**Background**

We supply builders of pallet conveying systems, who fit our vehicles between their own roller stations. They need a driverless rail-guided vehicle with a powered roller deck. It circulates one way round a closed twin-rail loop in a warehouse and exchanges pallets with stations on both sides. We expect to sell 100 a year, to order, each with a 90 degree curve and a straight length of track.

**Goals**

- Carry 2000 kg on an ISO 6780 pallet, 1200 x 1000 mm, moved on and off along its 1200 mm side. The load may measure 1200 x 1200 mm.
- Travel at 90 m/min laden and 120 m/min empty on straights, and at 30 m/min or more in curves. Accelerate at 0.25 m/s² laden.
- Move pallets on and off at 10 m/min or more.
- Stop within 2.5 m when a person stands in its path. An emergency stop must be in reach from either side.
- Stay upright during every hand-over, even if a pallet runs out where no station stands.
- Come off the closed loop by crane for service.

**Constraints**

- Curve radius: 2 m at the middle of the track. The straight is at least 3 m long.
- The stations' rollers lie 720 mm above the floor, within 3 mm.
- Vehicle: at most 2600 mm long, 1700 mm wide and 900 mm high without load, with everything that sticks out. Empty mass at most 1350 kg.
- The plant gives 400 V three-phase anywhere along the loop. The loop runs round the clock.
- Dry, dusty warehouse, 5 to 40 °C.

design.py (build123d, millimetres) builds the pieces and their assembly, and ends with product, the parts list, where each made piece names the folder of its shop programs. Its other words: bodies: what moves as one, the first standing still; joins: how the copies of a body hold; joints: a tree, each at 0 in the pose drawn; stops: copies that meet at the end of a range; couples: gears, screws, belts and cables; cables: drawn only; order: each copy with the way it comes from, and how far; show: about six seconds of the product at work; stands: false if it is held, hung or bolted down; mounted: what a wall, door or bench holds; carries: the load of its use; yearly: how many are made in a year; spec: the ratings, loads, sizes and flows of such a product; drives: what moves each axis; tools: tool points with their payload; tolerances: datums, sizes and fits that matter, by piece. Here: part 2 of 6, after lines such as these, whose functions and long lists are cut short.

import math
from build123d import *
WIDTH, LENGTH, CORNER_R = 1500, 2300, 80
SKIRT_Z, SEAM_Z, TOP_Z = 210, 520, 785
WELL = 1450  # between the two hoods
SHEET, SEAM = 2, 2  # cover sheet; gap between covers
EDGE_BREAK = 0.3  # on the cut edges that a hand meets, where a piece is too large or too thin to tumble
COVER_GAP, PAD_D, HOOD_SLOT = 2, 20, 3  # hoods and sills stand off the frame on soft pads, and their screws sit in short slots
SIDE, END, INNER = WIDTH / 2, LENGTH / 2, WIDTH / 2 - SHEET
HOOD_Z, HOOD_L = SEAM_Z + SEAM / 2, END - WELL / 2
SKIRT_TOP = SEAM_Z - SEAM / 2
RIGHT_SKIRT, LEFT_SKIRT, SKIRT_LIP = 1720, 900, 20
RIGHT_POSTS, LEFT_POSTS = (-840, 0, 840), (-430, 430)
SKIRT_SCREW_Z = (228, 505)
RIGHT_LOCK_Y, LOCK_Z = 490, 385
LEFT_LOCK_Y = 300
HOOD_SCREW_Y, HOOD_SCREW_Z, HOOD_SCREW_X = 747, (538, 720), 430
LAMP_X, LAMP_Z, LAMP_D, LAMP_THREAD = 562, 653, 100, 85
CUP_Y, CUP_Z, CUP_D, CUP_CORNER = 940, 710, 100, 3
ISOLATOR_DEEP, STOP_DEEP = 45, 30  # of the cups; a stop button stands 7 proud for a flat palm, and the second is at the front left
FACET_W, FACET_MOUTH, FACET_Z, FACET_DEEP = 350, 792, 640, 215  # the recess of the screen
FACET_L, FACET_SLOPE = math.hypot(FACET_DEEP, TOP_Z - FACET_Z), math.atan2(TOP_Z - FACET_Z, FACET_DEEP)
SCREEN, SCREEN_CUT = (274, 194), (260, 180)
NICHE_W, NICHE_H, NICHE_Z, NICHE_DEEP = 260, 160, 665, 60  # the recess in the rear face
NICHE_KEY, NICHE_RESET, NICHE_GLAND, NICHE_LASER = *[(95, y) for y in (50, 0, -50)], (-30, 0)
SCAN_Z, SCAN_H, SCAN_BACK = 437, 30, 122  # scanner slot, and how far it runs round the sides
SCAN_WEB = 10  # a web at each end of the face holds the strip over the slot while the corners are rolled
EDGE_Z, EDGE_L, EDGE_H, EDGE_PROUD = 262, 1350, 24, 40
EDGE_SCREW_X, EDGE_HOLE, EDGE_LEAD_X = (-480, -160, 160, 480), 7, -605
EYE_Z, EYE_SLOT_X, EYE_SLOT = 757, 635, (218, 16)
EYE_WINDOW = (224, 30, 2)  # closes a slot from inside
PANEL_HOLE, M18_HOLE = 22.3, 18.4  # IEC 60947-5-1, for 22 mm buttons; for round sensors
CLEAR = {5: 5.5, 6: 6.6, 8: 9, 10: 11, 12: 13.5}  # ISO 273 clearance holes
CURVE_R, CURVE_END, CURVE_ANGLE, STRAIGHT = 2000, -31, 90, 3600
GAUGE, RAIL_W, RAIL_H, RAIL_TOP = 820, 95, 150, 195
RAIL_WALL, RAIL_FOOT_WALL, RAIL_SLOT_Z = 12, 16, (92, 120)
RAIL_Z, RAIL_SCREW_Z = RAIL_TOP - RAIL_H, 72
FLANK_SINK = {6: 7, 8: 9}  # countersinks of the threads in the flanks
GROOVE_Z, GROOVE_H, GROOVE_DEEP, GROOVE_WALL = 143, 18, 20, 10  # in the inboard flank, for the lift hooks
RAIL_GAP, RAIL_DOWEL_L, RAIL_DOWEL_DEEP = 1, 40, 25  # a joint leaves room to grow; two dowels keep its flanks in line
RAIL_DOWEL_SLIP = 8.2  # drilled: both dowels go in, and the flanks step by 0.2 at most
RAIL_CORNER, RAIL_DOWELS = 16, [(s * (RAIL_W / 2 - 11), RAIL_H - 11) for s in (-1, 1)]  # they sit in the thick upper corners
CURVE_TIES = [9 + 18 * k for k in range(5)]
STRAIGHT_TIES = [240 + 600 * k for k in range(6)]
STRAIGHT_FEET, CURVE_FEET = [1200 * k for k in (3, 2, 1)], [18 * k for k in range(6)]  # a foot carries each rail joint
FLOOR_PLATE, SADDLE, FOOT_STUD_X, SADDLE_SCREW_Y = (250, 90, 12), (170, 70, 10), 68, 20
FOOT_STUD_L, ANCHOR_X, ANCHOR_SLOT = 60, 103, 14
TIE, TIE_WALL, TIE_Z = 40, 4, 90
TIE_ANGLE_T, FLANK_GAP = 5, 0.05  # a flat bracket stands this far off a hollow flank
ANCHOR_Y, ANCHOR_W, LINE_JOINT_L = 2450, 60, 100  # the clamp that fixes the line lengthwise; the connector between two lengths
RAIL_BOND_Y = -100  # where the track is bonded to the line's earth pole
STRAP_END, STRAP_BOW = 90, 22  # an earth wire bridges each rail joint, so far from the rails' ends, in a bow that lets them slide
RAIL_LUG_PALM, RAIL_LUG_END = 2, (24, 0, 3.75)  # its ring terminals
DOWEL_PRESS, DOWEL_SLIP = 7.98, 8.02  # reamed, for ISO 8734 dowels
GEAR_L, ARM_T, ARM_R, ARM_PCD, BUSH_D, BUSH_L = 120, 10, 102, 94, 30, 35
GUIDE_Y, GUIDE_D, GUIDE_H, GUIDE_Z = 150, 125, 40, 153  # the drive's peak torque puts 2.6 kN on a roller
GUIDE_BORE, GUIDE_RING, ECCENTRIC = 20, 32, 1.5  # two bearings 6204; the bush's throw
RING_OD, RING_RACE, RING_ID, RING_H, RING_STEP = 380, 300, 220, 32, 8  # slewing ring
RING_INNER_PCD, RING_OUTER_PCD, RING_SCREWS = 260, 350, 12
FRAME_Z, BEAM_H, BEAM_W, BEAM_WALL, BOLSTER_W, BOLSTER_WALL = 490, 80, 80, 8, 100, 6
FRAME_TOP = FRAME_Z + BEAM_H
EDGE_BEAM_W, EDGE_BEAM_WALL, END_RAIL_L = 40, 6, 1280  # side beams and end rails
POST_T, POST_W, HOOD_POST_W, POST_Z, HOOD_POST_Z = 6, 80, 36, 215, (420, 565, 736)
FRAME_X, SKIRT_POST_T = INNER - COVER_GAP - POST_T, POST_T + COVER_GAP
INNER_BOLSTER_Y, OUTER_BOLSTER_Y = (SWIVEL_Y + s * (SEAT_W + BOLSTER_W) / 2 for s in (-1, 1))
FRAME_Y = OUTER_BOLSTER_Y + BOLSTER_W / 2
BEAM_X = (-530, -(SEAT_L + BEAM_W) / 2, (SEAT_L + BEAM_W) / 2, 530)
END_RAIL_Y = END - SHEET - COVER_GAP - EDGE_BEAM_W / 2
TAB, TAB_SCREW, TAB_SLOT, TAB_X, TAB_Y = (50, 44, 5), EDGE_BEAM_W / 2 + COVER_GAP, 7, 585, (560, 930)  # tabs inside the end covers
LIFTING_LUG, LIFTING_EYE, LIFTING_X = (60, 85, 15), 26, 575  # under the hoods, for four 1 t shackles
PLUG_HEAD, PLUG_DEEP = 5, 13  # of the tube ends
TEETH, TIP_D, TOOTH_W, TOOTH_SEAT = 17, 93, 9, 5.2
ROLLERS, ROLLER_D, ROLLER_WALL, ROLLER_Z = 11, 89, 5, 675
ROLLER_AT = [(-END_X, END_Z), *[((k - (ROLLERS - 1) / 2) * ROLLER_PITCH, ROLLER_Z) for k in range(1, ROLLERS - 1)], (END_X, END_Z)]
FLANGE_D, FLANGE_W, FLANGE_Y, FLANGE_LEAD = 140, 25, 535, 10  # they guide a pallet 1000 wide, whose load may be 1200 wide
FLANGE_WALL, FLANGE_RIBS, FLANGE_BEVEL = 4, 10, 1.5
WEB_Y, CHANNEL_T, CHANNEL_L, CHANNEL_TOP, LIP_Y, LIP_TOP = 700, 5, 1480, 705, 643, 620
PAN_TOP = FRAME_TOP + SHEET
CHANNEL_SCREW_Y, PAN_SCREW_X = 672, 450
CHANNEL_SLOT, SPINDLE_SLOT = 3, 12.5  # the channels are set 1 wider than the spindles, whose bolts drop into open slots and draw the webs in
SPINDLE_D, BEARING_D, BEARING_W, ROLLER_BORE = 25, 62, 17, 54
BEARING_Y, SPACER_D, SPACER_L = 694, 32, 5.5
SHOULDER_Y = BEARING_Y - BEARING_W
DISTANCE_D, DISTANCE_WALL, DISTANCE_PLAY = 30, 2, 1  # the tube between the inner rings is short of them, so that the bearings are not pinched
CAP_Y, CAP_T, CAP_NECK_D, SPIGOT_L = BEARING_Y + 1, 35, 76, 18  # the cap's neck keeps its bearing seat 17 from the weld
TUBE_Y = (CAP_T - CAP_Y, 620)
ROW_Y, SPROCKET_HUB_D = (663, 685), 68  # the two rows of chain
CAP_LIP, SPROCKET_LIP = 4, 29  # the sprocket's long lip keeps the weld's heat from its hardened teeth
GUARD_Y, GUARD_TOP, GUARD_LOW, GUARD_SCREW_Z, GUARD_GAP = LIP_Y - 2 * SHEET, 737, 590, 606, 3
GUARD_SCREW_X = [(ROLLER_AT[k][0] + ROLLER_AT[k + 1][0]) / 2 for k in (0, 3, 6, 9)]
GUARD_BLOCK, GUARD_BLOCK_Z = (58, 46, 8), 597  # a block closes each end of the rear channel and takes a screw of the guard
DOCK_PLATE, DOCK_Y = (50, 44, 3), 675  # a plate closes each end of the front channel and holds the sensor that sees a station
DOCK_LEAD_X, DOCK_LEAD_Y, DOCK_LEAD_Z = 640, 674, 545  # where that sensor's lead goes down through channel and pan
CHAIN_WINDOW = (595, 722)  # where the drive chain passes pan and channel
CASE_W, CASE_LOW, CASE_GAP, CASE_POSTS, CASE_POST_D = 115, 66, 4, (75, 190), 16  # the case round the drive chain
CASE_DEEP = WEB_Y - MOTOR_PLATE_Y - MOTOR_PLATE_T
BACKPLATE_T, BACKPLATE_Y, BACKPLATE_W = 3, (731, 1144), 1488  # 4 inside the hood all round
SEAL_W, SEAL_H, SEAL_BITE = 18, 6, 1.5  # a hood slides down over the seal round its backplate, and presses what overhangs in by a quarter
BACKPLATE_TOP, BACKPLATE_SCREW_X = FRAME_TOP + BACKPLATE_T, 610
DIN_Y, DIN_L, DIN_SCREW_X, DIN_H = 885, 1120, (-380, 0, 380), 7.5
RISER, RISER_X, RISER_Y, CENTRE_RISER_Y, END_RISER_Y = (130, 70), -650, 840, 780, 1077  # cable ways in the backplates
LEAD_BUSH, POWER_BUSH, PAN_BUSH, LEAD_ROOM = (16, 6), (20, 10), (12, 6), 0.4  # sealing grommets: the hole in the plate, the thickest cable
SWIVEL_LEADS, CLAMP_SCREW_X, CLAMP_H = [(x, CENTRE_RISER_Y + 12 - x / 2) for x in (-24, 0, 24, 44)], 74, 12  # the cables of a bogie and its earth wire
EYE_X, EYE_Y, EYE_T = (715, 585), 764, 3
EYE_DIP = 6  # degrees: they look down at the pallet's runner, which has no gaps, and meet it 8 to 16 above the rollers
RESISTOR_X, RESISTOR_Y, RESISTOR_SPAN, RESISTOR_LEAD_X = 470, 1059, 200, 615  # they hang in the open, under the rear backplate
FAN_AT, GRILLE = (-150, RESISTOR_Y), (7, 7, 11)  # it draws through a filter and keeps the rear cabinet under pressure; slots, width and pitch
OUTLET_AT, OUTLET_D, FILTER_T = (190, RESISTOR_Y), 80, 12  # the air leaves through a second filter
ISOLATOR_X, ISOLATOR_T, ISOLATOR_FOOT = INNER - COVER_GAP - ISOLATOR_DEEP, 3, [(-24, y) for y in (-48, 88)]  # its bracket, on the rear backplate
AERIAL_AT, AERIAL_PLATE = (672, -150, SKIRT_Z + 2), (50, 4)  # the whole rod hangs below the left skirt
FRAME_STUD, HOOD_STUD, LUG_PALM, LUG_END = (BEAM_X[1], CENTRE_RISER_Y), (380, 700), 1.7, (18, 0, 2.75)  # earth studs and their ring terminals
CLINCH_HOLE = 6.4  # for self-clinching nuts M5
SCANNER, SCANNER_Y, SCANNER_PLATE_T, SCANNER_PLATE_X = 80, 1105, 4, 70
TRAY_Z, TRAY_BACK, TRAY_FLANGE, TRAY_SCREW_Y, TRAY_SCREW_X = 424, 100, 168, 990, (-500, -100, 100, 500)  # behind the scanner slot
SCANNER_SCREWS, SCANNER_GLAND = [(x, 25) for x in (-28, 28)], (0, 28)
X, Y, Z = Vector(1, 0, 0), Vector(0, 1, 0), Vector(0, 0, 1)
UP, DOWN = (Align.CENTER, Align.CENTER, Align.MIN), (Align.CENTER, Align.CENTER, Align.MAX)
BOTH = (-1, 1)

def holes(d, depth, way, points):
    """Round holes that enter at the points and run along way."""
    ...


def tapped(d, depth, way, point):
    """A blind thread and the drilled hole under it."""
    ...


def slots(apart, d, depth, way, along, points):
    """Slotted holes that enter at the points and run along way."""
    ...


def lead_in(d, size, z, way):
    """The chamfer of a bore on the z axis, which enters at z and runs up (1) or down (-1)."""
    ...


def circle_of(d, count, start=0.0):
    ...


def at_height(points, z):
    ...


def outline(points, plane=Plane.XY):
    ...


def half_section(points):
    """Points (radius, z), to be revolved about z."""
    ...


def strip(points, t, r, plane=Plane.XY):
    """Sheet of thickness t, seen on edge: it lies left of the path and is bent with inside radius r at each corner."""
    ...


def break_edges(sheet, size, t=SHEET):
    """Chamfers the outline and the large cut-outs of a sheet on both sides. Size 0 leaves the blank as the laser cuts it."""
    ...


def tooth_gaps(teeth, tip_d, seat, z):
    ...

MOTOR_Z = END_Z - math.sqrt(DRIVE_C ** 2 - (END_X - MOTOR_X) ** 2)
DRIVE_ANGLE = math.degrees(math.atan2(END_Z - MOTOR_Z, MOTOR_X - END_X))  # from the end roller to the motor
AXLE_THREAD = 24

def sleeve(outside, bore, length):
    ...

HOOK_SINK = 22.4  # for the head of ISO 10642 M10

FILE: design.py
def make_deck_channel(edge=EDGE_BREAK):
    """Origin under the foot, in the plane of the web's inner face."""
    lip = LIP_Y - WEB_Y
    path = [(lip, LIP_TOP - PAN_TOP), (lip, 0), (CHANNEL_T, 0), (CHANNEL_T, CHANNEL_TOP - PAN_TOP)]
    with BuildPart() as channel:
        extrude(strip(path, CHANNEL_T, CHANNEL_T, Plane.YZ), CHANNEL_L / 2, both=True)
        with BuildSketch(Plane.XZ):  # each roller rests by its bolts on the floor of a slot with a flared mouth
            with Locations(*[(x, z - 6 + ROLLER_D / 2 - PAN_TOP) for x, z in ROLLER_AT]):
                SlotOverall(ROLLER_D, SPINDLE_SLOT, rotation=90)
            with Locations(*[(x, CHANNEL_TOP - PAN_TOP) for x, _ in ROLLER_AT]):
                RegularPolygon(SPINDLE_SLOT, 4)
        extrude(amount=-CHANNEL_T, mode=Mode.SUBTRACT)
        slots(CHANNEL_SLOT, CLEAR[8], CHANNEL_T, Z, Y, [(x, CHANNEL_SCREW_Y - WEB_Y, 0) for x in BEAM_X])
        holes(5, CHANNEL_T, Y, [(x, lip, GUARD_SCREW_Z - PAN_TOP) for x in GUARD_SCREW_X])  # M5, chain guard
        holes(PAN_BUSH[0] + 10, CHANNEL_T, Z, [(s * DOCK_LEAD_X, DOCK_LEAD_Y - WEB_Y, 0) for s in BOTH])  # clear the grommets in the pan
        with Locations((CHAIN_WINDOW[0], ROW_Y[1] - WEB_Y - 14, 0)):  # the drive chain's way, cut right through the bend
            Box(CHAIN_WINDOW[1] - CHAIN_WINDOW[0], 40, 25, align=Align.MIN, mode=Mode.SUBTRACT)
        break_edges(channel, edge, CHANNEL_T)
    return channel.part


def make_guard_comb(edge=EDGE_BREAK):
    """Closes the gap between a channel's lip and the rollers to 3, against fingers: one behind the guard, one on each face of the front lip. Origin on the middle of its top edge."""
    with BuildPart() as comb:
        Box(CHANNEL_L, ROLLER_Z - GUARD_LOW, SHEET, align=(Align.CENTER, Align.MAX, Align.MIN))
        holes(ROLLER_D + 2 * GUARD_GAP, SHEET, Z, [(x, z - ROLLER_Z, 0) for x, z in ROLLER_AT])
        holes(CLEAR[6], SHEET, Z, [(x, GUARD_SCREW_Z - ROLLER_Z, 0) for x in GUARD_SCREW_X])
        break_edges(comb, edge)
    return comb.part


def make_guard_block():
    """Origin on its screw, in the face that is welded to the channel."""
    with BuildPart() as block:
        with BuildSketch():
            RectangleRounded(*GUARD_BLOCK[:2], 4)
        extrude(amount=GUARD_BLOCK[2])
        holes(5, GUARD_BLOCK[2], Z, [(0, 0, 0)])  # M5
    return block.part


def make_dock_plate():
    """Origin on the sensor, in the outer face."""
    with BuildPart() as plate:
        with BuildSketch():
            RectangleRounded(*DOCK_PLATE[:2], CHANNEL_T)
            Circle(M18_HOLE / 2, mode=Mode.SUBTRACT)
        extrude(amount=-DOCK_PLATE[2])
    return plate.part


def make_chain_guard(edge=EDGE_BREAK):
    """Origin on the top of the face that the rollers pass through."""
    deep, low, sill, r = WELL / 2 - 1 - GUARD_Y, GUARD_LOW - GUARD_TOP, PAN_TOP + SEAM - GUARD_TOP, 2 * SHEET
    with BuildPart() as guard:
        extrude(strip([(deep, 0), (0, 0), (0, low)], SHEET, SHEET, Plane.YZ), SIDE - r - SHEET, both=True)
        extrude(strip([(SIDE, sill), (SIDE, 0), (-SIDE, 0), (-SIDE, sill)], SHEET, SHEET, Plane.XZ.offset(-r - SHEET)), deep - r - SHEET, dir=Y)
        with BuildSketch(Plane.XZ):
            with Locations(*[(x, z - GUARD_TOP - ROLLER_D / 2) for x, z in ROLLER_AT]):
                SlotCenterToCenter(ROLLER_D, ROLLER_D + 2 * GUARD_GAP, rotation=90)
        extrude(amount=-SHEET, mode=Mode.SUBTRACT)
        holes(CLEAR[6], SHEET, Y, [(x, 0, GUARD_SCREW_Z - GUARD_TOP) for x in GUARD_SCREW_X])
        holes(CLEAR[6], WIDTH, X, [(-SIDE, DOCK_Y - GUARD_Y, GUARD_BLOCK_Z - GUARD_TOP)])
        break_edges(guard, edge)
    return guard.part


def make_chain_case():
    """Covers the drive chain from the motor plate up to the pan. Origin inside, on the motor's axis; +y runs up between the strands."""
    half, flat, deep = CASE_W / 2, CASE_W / 2 - 2 * SHEET, CASE_GAP - CASE_DEEP
    lean = math.radians(DRIVE_ANGLE - 90)
    top = lambda x: (FRAME_TOP - SEAM - MOTOR_Z - x * math.sin(lean)) / math.cos(lean)  # level under the pan
    foot = 2 * SHEET + 1 - CASE_LOW
    with BuildPart() as case:
        extrude(strip([(half, deep), (half, SHEET), (-half, SHEET), (-half, deep)], SHEET, SHEET, Plane.XZ.offset(-foot)), top(-half) - foot, dir=Y)
        extrude(strip([(0, SHEET), (-CASE_LOW, SHEET), (-CASE_LOW, deep)], SHEET, SHEET, Plane.YZ), flat - 1, both=True)
        cut = [(-half, top(-flat)), (-flat, top(-flat)), (flat, top(flat)), (half, top(flat)), (half, top(-CASE_W)), (-half, top(-CASE_W))]
        extrude(outline(cut), CASE_DEEP, both=True, mode=Mode.SUBTRACT)
        holes(CLEAR[6], SHEET, Z, [(0, y, 0) for y in CASE_POSTS])
    return case.part


def make_roller_tube():
    """Origin at the deck's middle; +z points to the rear."""
    with BuildPart() as tube:
        with BuildSketch(Plane.XY.offset(TUBE_Y[0])):
            Circle(ROLLER_D / 2)
            Circle(ROLLER_D / 2 - ROLLER_WALL, mode=Mode.SUBTRACT)
        extrude(amount=TUBE_Y[1] - TUBE_Y[0])
    return tube.part


SPIGOT_R = ROLLER_D / 2 - ROLLER_WALL - 0.25


def bearing_pocket(top):
    """From the mouth inward: lead-in, the seat of a 6305 and its shoulder."""
    floor = top - (CAP_Y - SHOULDER_Y)
    r = BEARING_D / 2 - 0.01  # M7
    return [(r + 0.5, top), (r, top - 0.5), (r, floor), (ROLLER_BORE / 2, floor)]


def spigot(lip):
    """From the end that goes into the tube, to the lip that the tube butts against."""
    return [(SPIGOT_R - 1, -SPIGOT_L), (SPIGOT_R, 1 - SPIGOT_L), (SPIGOT_R, 0), (ROLLER_D / 2, 0), (ROLLER_D / 2, lip)]


CAP_POCKET = bearing_pocket(CAP_T)
CAP_NECK = [(CAP_NECK_D / 2, CAP_LIP), (CAP_NECK_D / 2, CAP_T)]


def make_roller_cap():
    """Origin at the tube's end."""
    with BuildPart() as cap:
        revolve(half_section([(ROLLER_BORE / 2, -SPIGOT_L), *spigot(CAP_LIP), *CAP_NECK, *CAP_POCKET]), Axis.Z)
    return cap.part


SPROCKET_TOP, SPROCKET_ROWS = CAP_Y - TUBE_Y[1], [y - TUBE_Y[1] for y in ROW_Y]
TOOTH_TAPER = (1, 5)  # the teeth narrow by 1 on each face over their outer 5


def tooth_row(z):
    tip, (side, deep) = TIP_D / 2, TOOTH_TAPER
    half = [(SPROCKET_HUB_D / 2, -TOOTH_W / 2), (tip - deep, -TOOTH_W / 2), (tip, side - TOOTH_W / 2)]
    return [(r, z + h) for r, h in half] + [(r, z - h) for r, h in half[::-1]]


def make_twin_sprocket():
    """Origin at the tube's end; a tooth gap lies on +x."""
    hub = SPROCKET_HUB_D / 2
    rim = [(hub, SPROCKET_LIP), *tooth_row(SPROCKET_ROWS[0]), *tooth_row(SPROCKET_ROWS[1]), (hub, SPROCKET_TOP)]
    with BuildPart() as sprocket:
        revolve(half_section([(ROLLER_BORE / 2, -SPIGOT_L), *spigot(SPROCKET_LIP), *rim, *bearing_pocket(SPROCKET_TOP)]), Axis.Z)
        for z in SPROCKET_ROWS:
            extrude(tooth_gaps(TEETH, TIP_D, TOOTH_SEAT, z), TOOTH_W / 2, both=True, mode=Mode.SUBTRACT)
    return sprocket.part


FLANGE_BORE_R = ROLLER_D / 2 + 0.15
FLANGE_HUB_R, FLANGE_RIM_R = ROLLER_D / 2 + FLANGE_WALL, FLANGE_D / 2 - FLANGE_WALL
FLANGE_HOLLOW = [(FLANGE_RIM_R, FLANGE_W), (FLANGE_RIM_R, FLANGE_LEAD + FLANGE_WALL - 1), (FLANGE_HUB_R, FLANGE_WALL + 1), (FLANGE_HUB_R, FLANGE_W)]


def make_guide_flange():
    """The cone on z = 0 faces the pallet; the back is hollow and ribbed."""
    hub, rim, hollow = FLANGE_HUB_R, FLANGE_RIM_R, FLANGE_HOLLOW
    with BuildPart() as rib:
        extrude(half_section([(hub - 1, FLANGE_WALL - 1), (rim + 1, FLANGE_LEAD + 1), (rim + 1, FLANGE_W - 2), (hub - 1, FLANGE_W - 2)]), 1.5, both=True)
    with BuildPart() as flange:
        with BuildSketch(Plane.XZ) as section:
            add(outline([(FLANGE_BORE_R, 0), (hub, 0), (FLANGE_D / 2, FLANGE_LEAD), (FLANGE_D / 2, FLANGE_W), *hollow, (FLANGE_BORE_R, FLANGE_W)]))
            fillet([section.vertices().sort_by_distance((*corner, 0))[0] for corner in hollow[1:3]], 1.5)
        revolve(axis=Axis.Z)
        with PolarLocations(0, FLANGE_RIBS):
            add(rib.part)
        lead_in(2 * FLANGE_BORE_R, FLANGE_BEVEL, FLANGE_W, -1)  # takes the weld
    return flange.part


SPINDLE_END = [(SPINDLE_D / 2 - 0.45, WEB_Y), (SPINDLE_D / 2, WEB_Y - 1.5)]


def make_roller_spindle():
    """The inner rings and the distance tube slide on it; each bearing takes the thrust toward its own end, through a spacer to the web."""
    half = [(0, WEB_Y), *SPINDLE_END]
    with BuildPart() as spindle:
        revolve(half_section(half + [(r, -z) for r, z in half[::-1]]), Axis.Z)
        for s in BOTH:
            tapped(12, AXLE_THREAD, Z * -s, (0, 0, s * WEB_Y))
    return spindle.part


def make_distance_tube():
    with BuildPart() as tube:
        with BuildSketch():
            Circle(DISTANCE_D / 2)
            Circle(DISTANCE_D / 2 - DISTANCE_WALL, mode=Mode.SUBTRACT)
        extrude(amount=SHOULDER_Y - DISTANCE_PLAY / 2, both=True)
    return tube.part


ROLLER_SPACER = (SPACER_D, SPINDLE_D + 0.3, SPACER_L)


def make_roller_spacer():
    return sleeve(*ROLLER_SPACER)


# ---------------------------------------------------------------- covers: origin on the floor under the middle of the end face, +y inward

def wrap(minus, plus, z):
    """An end face with its two round corners, and legs of these lengths on -x and +x."""
    return strip([(-SIDE, minus), (-SIDE, 0), (SIDE, 0), (SIDE, plus)], SHEET, CORNER_R - SHEET, Plane.XY.offset(z))


RIGHT_LEG, LEFT_LEG = END - RIGHT_SKIRT / 2 - SEAM, END - LEFT_SKIRT / 2 - SEAM


def make_front_cover(edge=EDGE_BREAK):
    with BuildPart() as cover:
        extrude(wrap(RIGHT_LEG, LEFT_LEG, SKIRT_Z), SKIRT_TOP - SKIRT_Z, dir=Z)
        with BuildSketch(Plane.YZ):  # the scanner looks through this slot
            with Locations((0, SCAN_Z)):
                RectangleRounded(2 * SCAN_BACK, SCAN_H, 10)
        extrude(amount=SIDE, both=True, mode=Mode.SUBTRACT)
        with Locations(*[(s * (SIDE - CORNER_R - SCAN_WEB), SHEET / 2, SCAN_Z) for s in BOTH]):
            Box(SCAN_WEB, SHEET, SCAN_H)
        holes(EDGE_HOLE, SHEET, Y, [(x, 0, EDGE_Z) for x in EDGE_SCREW_X])
        holes(12, SHEET, Y, [(EDGE_LEAD_X, 0, EDGE_Z)])
        break_edges(cover, edge)
    return cover.part


def make_rear_cover(edge=EDGE_BREAK):
    with BuildPart() as cover:
        extrude(wrap(LEFT_LEG, RIGHT_LEG, SKIRT_Z), SKIRT_TOP - SKIRT_Z, dir=Z)
        break_edges(cover, edge)
    return cover.part


def make_cover_tab():
    """Origin on the edge that is welded to the cover."""
    with BuildPart() as tab:
        Box(*TAB, align=(Align.CENTER, Align.MIN, Align.MAX))
        fillet(tab.edges().filter_by(Axis.Z).group_by(Axis.Y)[-1], 6)
        with BuildSketch():
            with Locations((0, TAB_SCREW + POST_T / 2)):
                SlotCenterToCenter(POST_T + 2 * COVER_GAP, TAB_SLOT, rotation=90)
        extrude(amount=-TAB[2], mode=Mode.SUBTRACT)
    return tab.part


def make_skirt_bracket():
    """Origin under the edge that is welded to the skirt."""
    with BuildPart() as bracket:
        Box(*TAB, align=(Align.CENTER, Align.MIN, Align.MIN))
        fillet(bracket.edges().filter_by(Axis.Z).group_by(Axis.Y)[-1], 12)
    return bracket.part


def skirt(length, posts, lock_y, edge):
    """Origin on the floor under the middle of its outer face, +y inward; the lower edge is folded in."""
    with BuildPart() as panel:
        extrude(strip([(0, SKIRT_TOP), (0, SKIRT_Z), (SKIRT_LIP, SKIRT_Z)], SHEET, SHEET, Plane.YZ), length / 2, both=True)
        holes(CLEAR[6], SHEET, Y, [(y, 0, z) for y in posts for z in SKIRT_SCREW_Z])
        holes(PANEL_HOLE, SHEET, Y, [(s * lock_y, 0, LOCK_Z) for s in BOTH])
        break_edges(panel, edge)
    return panel.part


def make_right_skirt(edge=EDGE_BREAK):
    return skirt(RIGHT_SKIRT, RIGHT_POSTS, RIGHT_LOCK_Y, edge)


def make_left_skirt(edge=EDGE_BREAK):
    return skirt(LEFT_SKIRT, LEFT_POSTS, LEFT_LOCK_Y, edge)


def hood_wall():
    with BuildPart() as wall:
        extrude(wrap(HOOD_L - SHEET, HOOD_L - SHEET, HOOD_Z), TOP_Z - SHEET - HOOD_Z, dir=Z)
        fillet(wall.edges().filter_by(Axis.X).group_by(Axis.Z)[-1].group_by(Axis.Y)[-1], SHEET + 0.5)  # clears the top's fold
        holes(LAMP_THREAD + 0.6, SHEET, Y, [(s * LAMP_X, 0, LAMP_Z) for s in BOTH])
        slots(HOOD_SLOT, CLEAR[6], SHEET, Y, X, [(s * HOOD_SCREW_X, 0, HOOD_SCREW_Z[0]) for s in BOTH])
        slots(HOOD_SLOT, CLEAR[6], WIDTH, X, Y, [(-SIDE, END - HOOD_SCREW_Y, z) for z in HOOD_SCREW_Z])
    return wall.part


def make_front_hood_wall(edge=EDGE_BREAK):
    notch = [(FACET_W / 2, FACET_Z), (FACET_MOUTH / 2, TOP_Z), (-FACET_MOUTH / 2, TOP_Z), (-FACET_W / 2, FACET_Z)]
    with BuildPart() as wall:
        add(hood_wall())
        extrude(outline(notch, Plane.XZ), SHEET, dir=Y, mode=Mode.SUBTRACT)
        holes(CUP_D, SHEET, X, [(INNER, END - CUP_Y, CUP_Z)])  # the second stop button
        break_edges(wall, edge)
    return wall.part


def make_rear_hood_wall(edge=EDGE_BREAK):
    with BuildPart() as wall:
        add(hood_wall())
        holes(CUP_D, WIDTH, X, [(-SIDE, END - CUP_Y, CUP_Z)])
        with BuildSketch(Plane.XZ):
            with Locations((0, NICHE_Z)):
                RectangleRounded(NICHE_W, NICHE_H, 2)
        extrude(amount=-SHEET, mode=Mode.SUBTRACT)
        break_edges(wall, edge)
    return wall.part


def make_rear_hood_top(edge=EDGE_BREAK):
    """The top, and folded down from it the wall of the well."""
    with BuildPart() as top:
        extrude(strip([(HOOD_L, PAN_TOP + SEAM), (HOOD_L, TOP_Z), (0, TOP_Z)], SHEET, SHEET, Plane.YZ), SIDE, both=True)
        fillet(top.edges().filter_by(Axis.Z).group_by(Axis.Y)[0], CORNER_R)
        with BuildSketch(Plane.XZ.offset(-HOOD_L)):
            with Locations(*[(s * EYE_SLOT_X, EYE_Z) for s in BOTH]):
                SlotOverall(*EYE_SLOT)
        extrude(amount=SHEET, mode=Mode.SUBTRACT)
        holes(6, SHEET, -Y, [(HOOD_STUD[0], HOOD_L, HOOD_STUD[1])])  # earth stud, with a bare patch round it inside
        break_edges(top, edge)
    return top.part


def make_front_hood_top(edge=EDGE_BREAK):
    notch = [(-FACET_MOUTH / 2, 0), (FACET_MOUTH / 2, 0), (FACET_W / 2, FACET_DEEP), (-FACET_W / 2, FACET_DEEP)]
    with BuildPart() as top:
        add(make_rear_hood_top(edge=0))
        extrude(outline(notch, Plane.XY.offset(TOP_Z)), SHEET, dir=-Z, mode=Mode.SUBTRACT)
        break_edges(top, edge)
    return top.part


def make_eye_window():
    with BuildPart() as window:
        with BuildSketch():
            RectangleRounded(*EYE_WINDOW[:2], 3)
        extrude(amount=EYE_WINDOW[2])
    return window.part


def make_screen_facet(edge=EDGE_BREAK):
    """Origin on the middle of the screen; the edges stand back for open corner welds."""
    low, high = SHEET * math.cos(FACET_SLOPE), SHEET * math.sin(FACET_SLOPE)
    with BuildPart() as facet:
        with Locations((0, (low - high) / 2)):
            Box(FACET_W, FACET_L - low - high, SHEET, align=DOWN)
        with BuildSketch():
            RectangleRounded(*SCREEN_CUT, 2)
        extrude(amount=-SHEET, mode=Mode.SUBTRACT)
        break_edges(facet, edge)
    return facet.part


FACET_UP, FACET_OUT = Vector(0, FACET_DEEP, TOP_Z - FACET_Z), Vector((FACET_MOUTH - FACET_W) / 2, 0, TOP_Z - FACET_Z)
FACET_NORMAL = FACET_OUT.cross(FACET_UP).normalized()


def make_side_facet(edge=EDGE_BREAK):
    """Origin at the lower tip, x along the edge that meets the screen's facet."""
    along = FACET_OUT.dot(FACET_UP) / FACET_L
    tip = Vector(along, math.sqrt(FACET_OUT.length ** 2 - along ** 2))
    with BuildPart() as facet:
        extrude(outline([(0, 0), (FACET_L, 0), tip]), SHEET / 2, both=True)
        for a, b, face in ((Vector(), tip, -Y), (tip, X * FACET_L, Z)):  # open corner welds to wall and top
            back = SHEET * FACET_NORMAL.cross(face).length
            with Locations(Plane((a + b) / 2, x_dir=b - a, z_dir=Z).location):
                Box(2 * FACET_L, 2 * back, SHEET, mode=Mode.SUBTRACT)
        break_edges(facet, edge)
    return facet.part


def make_niche():
    """A pan behind the rear face, whose walls meet at the corners and are welded shut. Origin on the middle of its floor, +z outward."""
    w, h, r = NICHE_W / 2 + SHEET, NICHE_H / 2 + SHEET, 2 * SHEET
    with BuildPart() as pan:
        for half, wide, plane in ((w, h, Plane.XZ), (h, w, Plane.YZ)):
            path = [(-half, NICHE_DEEP), (-half, -SHEET), (half, -SHEET), (half, NICHE_DEEP)]
            extrude(strip(path, SHEET, SHEET, plane), wide - r - 1, both=True)
            with Locations(*[plane * Pos(s * (half - SHEET / 2), NICHE_DEEP) for s in BOTH]):
                Box(SHEET, NICHE_DEEP - r, 2 * (wide - SHEET) - 0.5, align=(Align.CENTER, Align.MAX, Align.CENTER))
        holes(PANEL_HOLE, SHEET, -Z, at_height([NICHE_KEY, NICHE_RESET], 0))
        with Locations(*[(x, y + PANEL_HOLE / 2) for x, y in (NICHE_KEY, NICHE_RESET)]):  # notches for the lugs
            Box(3.4, 3.8, SHEET, align=DOWN, mode=Mode.SUBTRACT)
        holes(30.4, SHEET, -Z, at_height([NICHE_LASER], 0))
        holes(16.4, SHEET, -Z, at_height([NICHE_GLAND], 0))
    return pan.part


def cup(deep):
    """Origin on the middle of its floor, +z outward."""
    with BuildPart() as shell:
        path = [(0, -SHEET), (CUP_D / 2 + SHEET, -SHEET), (CUP_D / 2 + SHEET, deep)]
        revolve(strip(path, SHEET, CUP_CORNER, Plane.XZ), Axis.Z)
    return shell.part


ISOLATOR_SCREWS = [(x, y) for x in (-24, 24) for y in (-24, 24)]


def make_isolator_cup():
    with BuildPart() as shell:
        add(cup(ISOLATOR_DEEP))
        holes(12, SHEET, -Z, [(0, 0, 0)])
        holes(4.5, SHEET, -Z, at_height(ISOLATOR_SCREWS, 0))
    return shell.part


def make_stop_cup():
    with BuildPart() as shell:
        add(cup(STOP_DEEP))
        holes(PANEL_HOLE, SHEET, -Z, [(0, 0, 0)])
    return shell.part


# ---------------------------------------------------------------- carriers of the electrics

EYE_FOOT = [(x, 22) for x in (-50, 50)]
BACKPLATE_NUTS = ([(x, DIN_Y) for x in DIN_SCREW_X] + [(s * CLAMP_SCREW_X, CENTRE_RISER_Y) for s in BOTH]
                  + [(s * sum(EYE_X) / 2 + x, EYE_Y + y) for s in BOTH for x, y in EYE_FOOT])  # DIN rail, cable clamp
RESISTOR_NUTS = [(s * RESISTOR_X + t * RESISTOR_SPAN / 2, RESISTOR_Y) for s in BOTH for t in BOTH]
ISOLATOR_NUTS = [(ISOLATOR_X - SHEET + x, CUP_Y + y) for x, y in ISOLATOR_FOOT]
SIDE_LEAD_Y = -893  # between the front riser and the bolster
EDGE_LEAD, DOCK_LEADS = (EDGE_LEAD_X, SIDE_LEAD_Y), [(-580, SIDE_LEAD_Y), (DOCK_LEAD_X, -RISER_Y)]
FRONT_LEADS = [(0, -END_RISER_Y), EDGE_LEAD, *DOCK_LEADS, (AERIAL_AT[0], -RISER_Y)]  # scanner, safety edge, dock sensors, aerial
REAR_LEADS = [(0, END_RISER_Y), *[(s * RESISTOR_LEAD_X, RESISTOR_Y) for s in BOTH]]  # fan, braking resistors
DECK_LEADS = {gland: (615 + 12 * gland, RISER_Y - 18 * gland) for gland in BOTH}
FAN_S, FAN_T, FAN_P, FAN_BORE = 80, 25, 71.5, 76.4  # axial fan: side, depth, pitch of its screws, air opening
FAN_SCREWS = [(FAN_AT[0] + s * FAN_P / 2, FAN_AT[1] + t * FAN_P / 2) for s in BOTH for t in BOTH]


def backplate(riser_x, leads):
    """The floor of a cabinet, drawn as for the rear one, with the origin under the vehicle's middle."""
    near, far = BACKPLATE_Y
    with BuildPart() as plate:
        with BuildSketch() as sketch:
            with Locations((0, (near + far) / 2)):
                Rectangle(BACKPLATE_W, far - near)
            fillet(sketch.vertices().group_by(Axis.Y)[-1], CORNER_R - SIDE + BACKPLATE_W / 2)
            with Locations(*[(s * (FRAME_X + POST_T / 2), HOOD_SCREW_Y) for s in BOTH]):  # the hood's posts
                RectangleRounded(POST_T + 6, HOOD_POST_W + 6, 2, mode=Mode.SUBTRACT)
            with Locations((riser_x, RISER_Y)):
                SlotOverall(*RISER, mode=Mode.SUBTRACT)
            with Locations((0, CENTRE_RISER_Y + 6)):  # the cable clamp covers it
                RectangleRounded(120, 48, 10, mode=Mode.SUBTRACT)
            with Locations(*[(s * LIFTING_X, OUTER_BOLSTER_Y) for s in BOTH]):  # the lifting lugs and their welds; the bolster closes these from below
                RectangleRounded(LIFTING_LUG[2] + 18, LIFTING_LUG[0] + 14, 6, mode=Mode.SUBTRACT)
        extrude(amount=BACKPLATE_T)
        holes(CLEAR[6], BACKPLATE_T, Z, [(s * BACKPLATE_SCREW_X, y, 0) for s in BOTH for y in (OUTER_BOLSTER_Y, END_RAIL_Y)])
        holes(LEAD_BUSH[0], BACKPLATE_T, Z, at_height(leads, 0))
        holes(9, BACKPLATE_T, Z, [(*FRAME_STUD, 0)])
        holes(CLINCH_HOLE, BACKPLATE_T, Z, at_height(BACKPLATE_NUTS, 0))
    return plate.part


def make_front_backplate():
    return backplate(-RISER_X, [(-x, -y) for x, y in FRONT_LEADS])


def make_backplate():
    """Of the rear cabinet."""
    count, wide, pitch = GRILLE
    with BuildPart() as plate:
        add(backplate(RISER_X, REAR_LEADS))
        with BuildSketch():
            for x in ((k - (count - 1) / 2) * pitch for k in range(count)):
                with Locations((FAN_AT[0] + x, FAN_AT[1])):
                    SlotOverall(round(2 * math.sqrt((FAN_BORE / 2) ** 2 - x ** 2)), wide, rotation=90)
        extrude(amount=BACKPLATE_T, mode=Mode.SUBTRACT)
        holes(6, BACKPLATE_T, Z, at_height(FAN_SCREWS, 0))
        holes(OUTLET_D, BACKPLATE_T, Z, [(*OUTLET_AT, 0)])
        holes(POWER_BUSH[0], BACKPLATE_T, Z, at_height(DECK_LEADS.values(), 0))
        holes(CLINCH_HOLE, BACKPLATE_T, Z, at_height(RESISTOR_NUTS + ISOLATOR_NUTS, 0))
    return plate.part


def make_hood_seal():
    """Stuck round the edge of a backplate, and slit to go round the hood's posts."""
    near, far = WELL / 2 + SHEET - SEAL_BITE, END - SHEET + SEAL_BITE
    with BuildPart() as seal:
        with BuildSketch() as sketch:
            with Locations((0, (near + far) / 2)):
                Rectangle(2 * (INNER + SEAL_BITE), far - near)
            fillet(sketch.vertices().group_by(Axis.Y)[-1], CORNER_R - SHEET + SEAL_BITE)
            offset(amount=-SEAL_W, mode=Mode.SUBTRACT)
            with Locations(*[(s * (FRAME_X + POST_T / 2), HOOD_SCREW_Y) for s in BOTH]):
                Rectangle(POST_T, HOOD_POST_W, mode=Mode.SUBTRACT)
        extrude(amount=SEAL_H)
    return seal.part


def make_cup_seal():
    """Stuck round the rim of the isolator's cup, against the hood; origin as for the cup."""
    bore = CUP_D + 2 * SHEET + 0.1
    return ring(bore + 2 * SEAL_H, bore, SEAL_H + COVER_GAP + SEAL_BITE, ISOLATOR_DEEP - SEAL_H)


EYE_UP, EYE_AIM = Z.rotate(Axis.X, EYE_DIP), -Y.rotate(Axis.X, EYE_DIP)
EYE_SPOT = EYE_UP * (EYE_Z - BACKPLATE_TOP) / EYE_UP.Z  # from the heel of its bracket


def make_eye_bracket():
    """Origin on the heel of the face that leans toward the deck; it has a hole for each of the two places of an eye."""
    top, apart = EYE_SPOT + EYE_UP * 18, (EYE_X[0] - EYE_X[1]) / 2
    with BuildPart() as bracket:
        extrude(strip([(top.Y, top.Z), (0, 0), (36, 0)], EYE_T, EYE_T, Plane.YZ), apart + 15, both=True)
        holes(M18_HOLE, EYE_T, -EYE_AIM, [EYE_SPOT + X * s * apart for s in BOTH])
        holes(CLEAR[5], EYE_T, Z, at_height(EYE_FOOT, 0))
    return bracket.part


def make_isolator_bracket():
    """Keeps the main switch and its cup on the backplate, so that no 400 V lead goes to the hood. Origin under the face that bears the cup."""
    high, (near, far) = CUP_Z - BACKPLATE_TOP, (y + 10 * s for (_, y), s in zip(ISOLATOR_FOOT, BOTH))
    with BuildPart() as bracket:
        extrude(strip([(-40, 0), (0, 0), (0, high + 45)], ISOLATOR_T, ISOLATOR_T, Plane.XZ.offset(-near)), far - near, dir=Y)
        holes(12, ISOLATOR_T, -X, [(0, 0, high)])
        holes(4.5, ISOLATOR_T, -X, [(0, y, high + z) for y, z in ISOLATOR_SCREWS])
        holes(CLEAR[5], ISOLATOR_T, Z, at_height(ISOLATOR_FOOT, 0))
    return bracket.part


def make_scanner_tray(edge=EDGE_BREAK):
    """The dark floor and back of the scanner's slot; origin as for the covers."""
    gap = SHEET + 2
    path = [(gap, TRAY_Z), (TRAY_BACK, TRAY_Z), (TRAY_BACK, FRAME_Z - SHEET), (TRAY_FLANGE, FRAME_Z - SHEET)]
    with BuildPart() as tray:
        extrude(strip(path, SHEET, SHEET, Plane.YZ), SIDE - gap, both=True)
        fillet(tray.edges().filter_by(Axis.Z).group_by(Axis.Y)[0], CORNER_R - gap)
        with Locations(*[(s * FRAME_X, END - FRAME_Y - PLUG_HEAD - 2, FRAME_Z) for s in BOTH]):  # clears the side beams
            Box(2 * EDGE_BEAM_W + 4, TRAY_FLANGE, 2 * SHEET, align=(Align.CENTER, Align.MIN, Align.MAX), mode=Mode.SUBTRACT)
        holes(CLEAR[6], SHEET, -Z, [(x, END - TRAY_SCREW_Y, FRAME_Z) for x in TRAY_SCREW_X])
        holes(24, SHEET, Z, [(s * TAB_X, END - END_RAIL_Y, TRAY_Z) for s in BOTH])  # the screws of the cover's tabs go through
        holes(62, SHEET, Z, [(0, END - SCANNER_Y, TRAY_Z)])  # the scanner's head
        break_edges(tray, edge)
    return tray.part

def make_scanner_plate():
    """Origin above the scanner's axis."""
    rail = SCANNER_Y - END_RAIL_Y
    with BuildPart() as plate:
        with BuildSketch():
            RectangleRounded(2 * SCANNER_PLATE_X + 32, SCANNER, 6)
        extrude(amount=SCANNER_PLATE_T)
        holes(CLEAR[6], SCANNER_PLATE_T, Z, [(s * SCANNER_PLATE_X, rail, 0) for s in BOTH])
        holes(CLEAR[6], SCANNER_PLATE_T, Z, at_height(SCANNER_SCREWS, 0))
        holes(16, SCANNER_PLATE_T, Z, at_height([SCANNER_GLAND], 0))
    return plate.part


# ---------------------------------------------------------------- track

def rail_section(inboard):
    """Extruded: a box with a flat running face, plain upper flanks for the guide rollers and two T-slots a side. The hooks' groove is on +x (1) or -x (-1)."""
    groove = (inboard * RAIL_W / 2, GROOVE_Z - RAIL_Z)
    with BuildSketch() as hollow:
        with Locations((0, RAIL_FOOT_WALL)):
            Rectangle(RAIL_W - 2 * RAIL_WALL, RAIL_H - RAIL_FOOT_WALL - RAIL_WALL, align=(Align.CENTER, Align.MIN))
        fillet(hollow.vertices().group_by(Axis.Y)[-1], RAIL_CORNER)
        fillet(hollow.vertices().group_by(Axis.Y)[0], 5)
        with Locations(groove):
            RectangleRounded(2 * (GROOVE_DEEP + GROOVE_WALL), GROOVE_H + 2 * GROOVE_WALL, GROOVE_WALL, mode=Mode.SUBTRACT)
    with BuildSketch() as section:
        RectangleRounded(RAIL_W, RAIL_H, 2, align=(Align.CENTER, Align.MIN))
        add(hollow.sketch, mode=Mode.SUBTRACT)
        with Locations(groove):
            RectangleRounded(2 * GROOVE_DEEP, GROOVE_H, 1, mode=Mode.SUBTRACT)
        with Locations(*[(s * RAIL_W / 2, z - RAIL_Z) for s in BOTH for z in RAIL_SLOT_Z]):
            Rectangle(8, 8, mode=Mode.SUBTRACT)
        with Locations(*[(s * (RAIL_W / 2 - 5), z - RAIL_Z) for s in BOTH for z in RAIL_SLOT_Z]):
            Rectangle(4, 14, mode=Mode.SUBTRACT)
    return section.sketch


def flank_hole(d, middle, out):
    """A thread with a countersunk mouth in the flank that faces out."""
    with Locations(Plane(middle + out * (RAIL_W / 2 + 1) + Z * (RAIL_SCREW_Z - RAIL_Z), z_dir=out).location):
        CounterSinkHole(d / 2, FLANK_SINK[d] / 2 + 1, RAIL_WALL + 2, 90)


def tie_holes(middle, across):
    """M8 in both flanks."""
    for s in BOTH:
        flank_hole(8, middle, across * s)


def dowel_holes(d, middle, way):
    """In an end of a rail."""
    holes(d, RAIL_DOWEL_DEEP, way, [middle + way.cross(Z) * x + Z * z for x, z in RAIL_DOWELS])


def straight_rail(inboard):
    """Its near end lies on the curve's first saddle, free to slide, and carries the dowels."""
    saddles = [e * SADDLE_SCREW_Y - along for along in STRAIGHT_FEET for e in BOTH][1:]
    with BuildPart() as rail:
        extrude(Plane.XZ.offset(RAIL_GAP) * rail_section(inboard), STRAIGHT - RAIL_GAP, dir=-Y)
        chamfer(rail.faces().filter_by(Plane.XZ).edges(), EDGE_BREAK)  # the sawn ends
        for along in STRAIGHT_TIES:
            tie_holes(Y * -along, X)
        for along in (STRAP_END, STRAIGHT - STRAP_END):
            flank_hole(6, Y * -along, X * inboard)  # M6, the earth wire across a joint
        holes(10, RAIL_FOOT_WALL, Z, [Y * y for y in saddles])  # M10
        dowel_holes(DOWEL_PRESS, Y * -RAIL_GAP, -Y)
        dowel_holes(RAIL_DOWEL_SLIP, Y * -STRAIGHT, Y)
    return rail.part


def make_straight_rail():
    """The right one, which carries the conductor line."""
    with BuildPart() as rail:
        add(straight_rail(1))
        flank_hole(8, Y * -ANCHOR_Y, -X)  # M8, the line's anchor
        flank_hole(6, Y * RAIL_BOND_Y, -X)  # M6, earth screw
    return rail.part


def make_outer_straight_rail():
    return straight_rail(-1)


def curved_rail(inboard):
    """Origin at the curve's centre."""
    radius = CURVE_R - inboard * GAUGE / 2
    saddles = [Vector(radius, e * SADDLE_SCREW_Y).rotate(Axis.Z, angle) for angle in CURVE_FEET for e in BOTH][1:-1]
    strap = math.degrees(STRAP_END / radius)
    with BuildPart() as rail:
        revolve(Plane.XZ * Pos(radius, 0) * rail_section(inboard), Axis.Z, CURVE_ANGLE)
        for across in (X.rotate(Axis.Z, angle) for angle in CURVE_TIES):
            tie_holes(across * radius, across)
        for across in (X.rotate(Axis.Z, angle) for angle in (strap, CURVE_ANGLE - strap)):
            flank_hole(6, across * radius, across * inboard)  # M6, the earth wire across a joint
        holes(10, RAIL_FOOT_WALL, Z, saddles)  # M10
        dowel_holes(RAIL_DOWEL_SLIP, X * radius, Y)
        dowel_holes(DOWEL_PRESS, X.rotate(Axis.Z, CURVE_ANGLE) * radius, -Y.rotate(Axis.Z, CURVE_ANGLE))
    return rail.part


def make_inner_curved_rail():
    return curved_rail(1)


def make_outer_curved_rail():
    return curved_rail(-1)


def make_floor_plate():
    """Anchored through its open slots; two studs level the saddle."""
    with BuildPart() as plate:
        with BuildSketch():
            RectangleRounded(*FLOOR_PLATE[:2], 4)
            with Locations(*[(s * FLOOR_PLATE[0] / 2, 0) for s in BOTH]):
                SlotCenterToCenter(FLOOR_PLATE[0] - 2 * ANCHOR_X, ANCHOR_SLOT, mode=Mode.SUBTRACT)
        extrude(amount=FLOOR_PLATE[2])
        holes(12, FLOOR_PLATE[2], Z, [(s * FOOT_STUD_X, 0, 0) for s in BOTH])  # M12
    return plate.part


def make_saddle():
    """Screwed under its rail on the bench. At a joint it is screwed to the length that is laid first, and the next one rests on it."""
    with BuildPart() as saddle:
        with BuildSketch():
            RectangleRounded(*SADDLE[:2], 4)
        extrude(amount=SADDLE[2])
        holes(CLEAR[12], SADDLE[2], Z, [(s * FOOT_STUD_X, 0, 0) for s in BOTH])
        holes(CLEAR[10], SADDLE[2], Z, [(0, e * SADDLE_SCREW_Y, 0) for e in BOTH])
    return saddle.part


FLANK_X = (GAUGE - RAIL_W) / 2 - FLANK_GAP
TIE_L = GAUGE - RAIL_W - 4


def make_track_tie():
    with BuildPart() as tie:
        with BuildSketch(Plane.YZ):
            RectangleRounded(TIE, TIE, 2)
            Rectangle(TIE - 2 * TIE_WALL, TIE - 2 * TIE_WALL, mode=Mode.SUBTRACT)
        extrude(amount=TIE_L / 2, both=True)
    return tie.part


TIE_ANGLE = [(0, 0), (0, -TIE), (TIE_ANGLE_T, -TIE), (TIE_ANGLE_T, -TIE_ANGLE_T), (TIE, -TIE_ANGLE_T), (TIE, 0)]


def make_tie_bracket():
    """Origin on the heel; one leg runs along +x under the tie, the other down the rail's flank."""
    with BuildPart() as bracket:
        extrude(outline(TIE_ANGLE, Plane.XZ), TIE / 2, both=True)
        holes(CLEAR[8], TIE_ANGLE_T, X, [(0, 0, RAIL_SCREW_Z - TIE_Z)])
    return bracket.part


# ---------------------------------------------------------------- standard parts

def socket(af, z, depth):
    with BuildSketch(Plane.XY.offset(z)) as hexagon:
        RegularPolygon(af / math.sqrt(3), 6)
    extrude(hexagon.sketch, -depth, mode=Mode.SUBTRACT)


def shank(d, length):
    return [(0, -length), (d / 2 - 0.6, -length), (d / 2, 0.6 - length), (d / 2, 0)]


def make_cap_screw(d, length):  # ISO 4762
    head, key = {5: (8.5, 4), 6: (10, 5), 8: (13, 6), 12: (18, 10)}[d]
    with BuildPart() as screw:
        revolve(half_section([*shank(d, length), (head / 2, 0), (head / 2, 0.9 * d), (head / 2 - 0.1 * d, d), (0, d)]), Axis.Z)
        socket(key, d, 0.55 * d)
    return screw.part


def make_button_screw(d, length):  # ISO 7380
    head, high, key = {4: (7.6, 2.2, 2.5), 5: (9.5, 2.75, 3), 6: (10.5, 3.3, 4)}[d]
    with BuildPart() as screw:
        revolve(half_section([*shank(d, length), (head / 2, 0), (head / 2, 0.15 * high), (0.43 * head, 0.55 * high), (0.25 * head, high), (0, high)]), Axis.Z)
        socket(key, high, 0.6 * high)
    return screw.part


def make_hexagon_bolt(d, length):  # ISO 4017
    af, high = {10: (16, 6.4), 12: (18, 7.5)}[d]
    with BuildPart() as bolt:
        with BuildSketch():
            RegularPolygon(af / math.sqrt(3), 6)
        extrude(amount=high)
        revolve(half_section([*shank(d, length), (0, 0)]), Axis.Z)
    return bolt.part


def make_hook_screw(length):  # ISO 10642, M10
    sunk = HOOK_SINK / 2 - 5
    with BuildPart() as screw:
        revolve(half_section([*shank(10, length)[:-1], (5, -sunk), (HOOK_SINK / 2, 0), (0, 0)]), Axis.Z)
        socket(6, 0, 4)
    return screw.part


def make_flange_bolt(length):  # DIN 6921, M12
    with BuildPart() as bolt:
        with BuildSketch():
            RegularPolygon(16 / math.sqrt(3), 6)
        extrude(amount=11.5)
        revolve(half_section([*shank(12, length), (13.3, 0), (13.3, 1.8), (7.9, 4.1), (0, 4.1)]), Axis.Z)
    return bolt.part


def make_fan_screw():  # tapping screw 5.5 x 13
    with BuildPart() as screw:
        revolve(half_section([(0, -13), (0.55, -13), (2.75, -8.6), (2.75, 0), (5.2, 0), (5.2, 2.6), (3.5, 4.56), (0, 4.56)]), Axis.Z)
        with Locations((0, 0, 4.56)), PolarLocations(0, 2, angular_range=180):
            Box(5.5, 1.2, 2.5, align=DOWN, mode=Mode.SUBTRACT)
    return screw.part


def make_rod(d, length):
    with BuildPart() as rod:
        revolve(half_section([*shank(d, length), (0, 0)]), Axis.Z)
    return rod.part


def make_set_screw(d, length):  # ISO 4026
    with BuildPart() as screw:
        add(make_rod(d, length))
        socket(d / 2, 0, 4)
    return screw.part


def ring(outside, bore, high, z=0.0):
    with BuildPart() as part:
        with Locations((0, 0, z)):
            Cylinder(outside / 2, high, align=UP)
        holes(bore, high, Z, [(0, 0, z)])
    return part.part


def make_panel_nut(thread, af, high, panel):
    """On a barrel that points to -z, behind a panel whose face is z = 0."""
    with BuildPart() as nut:
        with BuildSketch(Plane.XY.offset(-panel)):
            RegularPolygon(af / math.sqrt(3), 6)
            Circle(thread / 2, mode=Mode.SUBTRACT)
        extrude(amount=-high)
    return nut.part


def make_nut(d):  # ISO 4032
    af, high = {8: (13, 6.8), 12: (18, 10.8)}[d]
    with BuildPart() as nut:
        with BuildSketch():
            RegularPolygon(af / math.sqrt(3), 6)
            Circle(d / 2, mode=Mode.SUBTRACT)
        extrude(amount=high)
    return nut.part


def make_clinch_nut():  # M5
    with BuildPart() as nut:
        revolve(half_section([(2.5, -0.9), (CLINCH_HOLE / 2, -0.9), (CLINCH_HOLE / 2, 0), (4.35, 0), (4.35, 2), (2.5, 2)]), Axis.Z)
    return nut.part


def make_weld_stud():  # ISO 13918 PT, M6 x 16
    with BuildPart() as stud:
        revolve(half_section([(0, 0), (3.75, 0), (3.75, 1), (2.67, 1), (2.67, 2), (3, 2), (3, 15.4), (2.4, 16), (0, 16)]), Axis.Z)
    return stud.part


def make_hood_stud():  # self-clinching, M6 x 12
    with BuildPart() as stud:
        revolve(half_section([(0, 0), (3, 0), (3, 11.4), (2.4, 12), (0, 12)]), Axis.Z)
    return stud.part


def make_earth_nut():  # DIN 6923, M6
    with BuildPart() as nut:
        with BuildSketch():
            RegularPolygon(10 / math.sqrt(3), 6)
        extrude(amount=6)
        Cylinder(7.1, 1.1, align=UP)
        holes(6, 6, Z, [(0, 0, 0)])
    return nut.part


def ring_terminal(wide, palm, wire_end, barrel, bore):
    """For an M6 screw along z; the wire leaves along x."""
    end, _, axis_z = wire_end
    with BuildPart() as lug:
        with BuildSketch():
            with Locations((3, 0)):
                SlotOverall(wide + 6, wide)
        extrude(amount=palm)
        with Locations(Plane((end, 0, axis_z), z_dir=-X).location):
            Cylinder(axis_z, barrel, align=UP)
        holes(bore, barrel - 2, -X, [wire_end])
        holes(6.4, palm, Z, [(0, 0, 0)])
    return lug.part


def make_earth_lug():  # 6 mm2
    return ring_terminal(10, LUG_PALM, LUG_END, 9, 3.8)


def make_rail_lug():  # 16 mm2
    return ring_terminal(12, RAIL_LUG_PALM, RAIL_LUG_END, 16, 5.5)


def make_tube_plug(w, h, wall):
    """The tube's end is z = 0."""
    with BuildPart() as plug:
        with BuildSketch():
            RectangleRounded(w, h, 2 * wall)
        extrude(amount=PLUG_HEAD)
        with BuildSketch():
            RectangleRounded(w - 2 * wall, h - 2 * wall, wall)
            RectangleRounded(w - 2 * wall - 4, h - 2 * wall - 4, wall - 2, mode=Mode.SUBTRACT)
        extrude(amount=-PLUG_DEEP)
    return plug.part


def make_cable_gland():  # M16 x 1.5
    with BuildPart() as gland:
        with BuildSketch():
            RegularPolygon(19 / math.sqrt(3), 6)
        extrude(amount=15)
        revolve(half_section([(0, -7), (8, -7), (8, 0), (9.1, 0), (9.1, 18), (6.2, 23), (0, 23)]), Axis.Z)
        holes(10.4, 30, Z, [(0, 0, -7)])
    return gland.part


def make_cable_bush(long, wide, wall, leads=None):
    """Covers the cut edge of a hole or slot, whose face is z = 0; its bead snaps out behind the wall. With leads (diameter, place), a membrane closes round each."""
    lead = 3
    steps = ((8, 0, 2, 0, Mode.ADD), (-0.2, 0, -wall - 0.3, 0, Mode.ADD), (1.4, -wall - 0.3, -lead, 20, Mode.ADD),
             (-4, 2 if leads is None else 0, -wall - 2 * lead, 0, Mode.SUBTRACT))
    with BuildPart() as bush:
        for grow, z, depth, taper, mode in steps:
            with BuildSketch(Plane.XY.offset(z)):
                SlotOverall(long + grow, wide + grow) if long > wide else Circle((wide + grow) / 2)
            extrude(amount=depth, taper=taper, mode=mode)
        for d, place in leads or []:
            holes(d + LEAD_ROOM, 2, Z, [(*place, 0)])
    return bush.part


def make_grommet(hole, lead, wall):
    return make_cable_bush(hole, hole, wall, [(lead, (0, 0))])


def make_key(wide, high, long, _):  # DIN 6885 A
    with BuildPart() as key:
        with BuildSketch():
            SlotOverall(long, wide)
        extrude(amount=high)
        chamfer(key.faces().sort_by(Axis.Z)[0].edges() + key.faces().sort_by(Axis.Z)[-1].edges(), 0.4)
    return key.part


def make_dowel(length):  # ISO 8734, 8 m6
    with BuildPart() as pin:
        revolve(half_section([(0, 0), (3.6, 0), (4, 1.6), (4, length - 0.5), (3.5, length), (0, length)]), Axis.Z)
    return pin.part


def make_slewing_inner_ring():
    with BuildPart() as inner:
        add(ring(RING_RACE - 0.2, RING_ID, RING_H))
        with Locations((0, 0, (RING_H + RING_STEP) / 2)):
            Torus(RING_RACE / 2, 8)  # the row of balls
        holes(12, RING_H, Z, at_height(circle_of(RING_INNER_PCD, RING_SCREWS, 15), 0))
    return inner.part


def make_slewing_outer_ring():
    with BuildPart() as outer:
        add(ring(RING_OD, RING_RACE, RING_H, RING_STEP))
        with Locations((0, 0, (RING_H + RING_STEP) / 2)):
            Torus(RING_RACE / 2, 8.1, mode=Mode.SUBTRACT)
        holes(CLEAR[12], RING_H, Z, at_height(circle_of(RING_OUTER_PCD, RING_SCREWS, 15), RING_STEP))
    return outer.part


def make_guide_roller():
    """A steel hub on two 6204, with a polyurethane tyre cast on it; z = 0 is the underside of the inner rings."""
    edge = (GUIDE_H - GUIDE_RING) / 2
    half = [(14.4, 0), (23.5, 0), (23.5, -edge), (GUIDE_D / 2 - 2, -edge), (GUIDE_D / 2, 2 - edge)]
    with BuildPart() as roller:
        revolve(half_section(half + [(r, GUIDE_RING - z) for r, z in half[::-1]]), Axis.Z)
    return roller.part


def make_torque_bush():
    with BuildPart() as bush:
        Cylinder(BUSH_D / 2 + 0.03, BUSH_L - 5)  # its steel sleeve is 0.06 over the bore
        Cylinder(9, BUSH_L)
        Cylinder(6.1, BUSH_L, mode=Mode.SUBTRACT)
    return bush.part


def motor(plane, d, long, box_at):
    """A finned motor along the plane's z, with brake and encoder under the cowl and a terminal box on the plane's +x."""
    cowl = 0.42 * long
    with Locations(plane.location):
        Cylinder(d / 2 - 10, long, align=UP)
        Cylinder(d / 2 - 5, 14, align=UP)
        with Locations((0, 0, 18)), PolarLocations(d / 2 - 8, 20):
            Box(12, 4, long - cowl - 22, align=UP)
        with Locations((0, 0, long - cowl)):
            Cylinder(d / 2, cowl - 15, align=UP)
        with Locations((0, 0, long - 15)):
            Cone(d / 2, d / 2 - 10, 15, align=UP)
        with Locations((d / 2 - 15, 0, box_at)):
            Box(65, 100, 110, align=(Align.MIN, Align.CENTER, Align.MIN))
            with Locations((42, -22, 0), (42, 22, 0)):  # cable glands
                Cylinder(12, 20, align=DOWN)


TRAVEL_MOTOR = (175, 390, 70)  # diameter, length, where the terminal box begins
DECK_MOTOR = (156, 330, 40)
RELEASE_AT, RELEASE_L = 270, 70  # the lever that opens a travel brake by hand, reached with the right skirt off
TRAVEL_GEAR, DECK_GEAR = 130, 170  # length of each gear case, to the motor's flange


def make_travel_gearmotor():
    """Origin in the middle of the hollow shaft; the motor lies along +y."""
    with BuildPart() as case:
        with BuildSketch():
            with Locations((0, -70)):
                RectangleRounded(160, 70 + TRAVEL_GEAR, 30, align=(Align.CENTER, Align.MIN))
        extrude(amount=GEAR_L / 2 - 5, both=True)
        motor(Plane((0, TRAVEL_GEAR - 2, 0), x_dir=Z, z_dir=Y), *TRAVEL_MOTOR)
        with Locations((0, TRAVEL_GEAR + RELEASE_AT, 0)):
            Cylinder(6, TRAVEL_MOTOR[0] / 2 + RELEASE_L, align=DOWN)
        Cylinder(22.6, GEAR_L, mode=Mode.SUBTRACT)
        Cylinder(40.1, 40.2, mode=Mode.SUBTRACT)
        holes(8, 14, Z, at_height(circle_of(ARM_PCD, 4, 45), 5 - GEAR_L / 2))
    return case.part
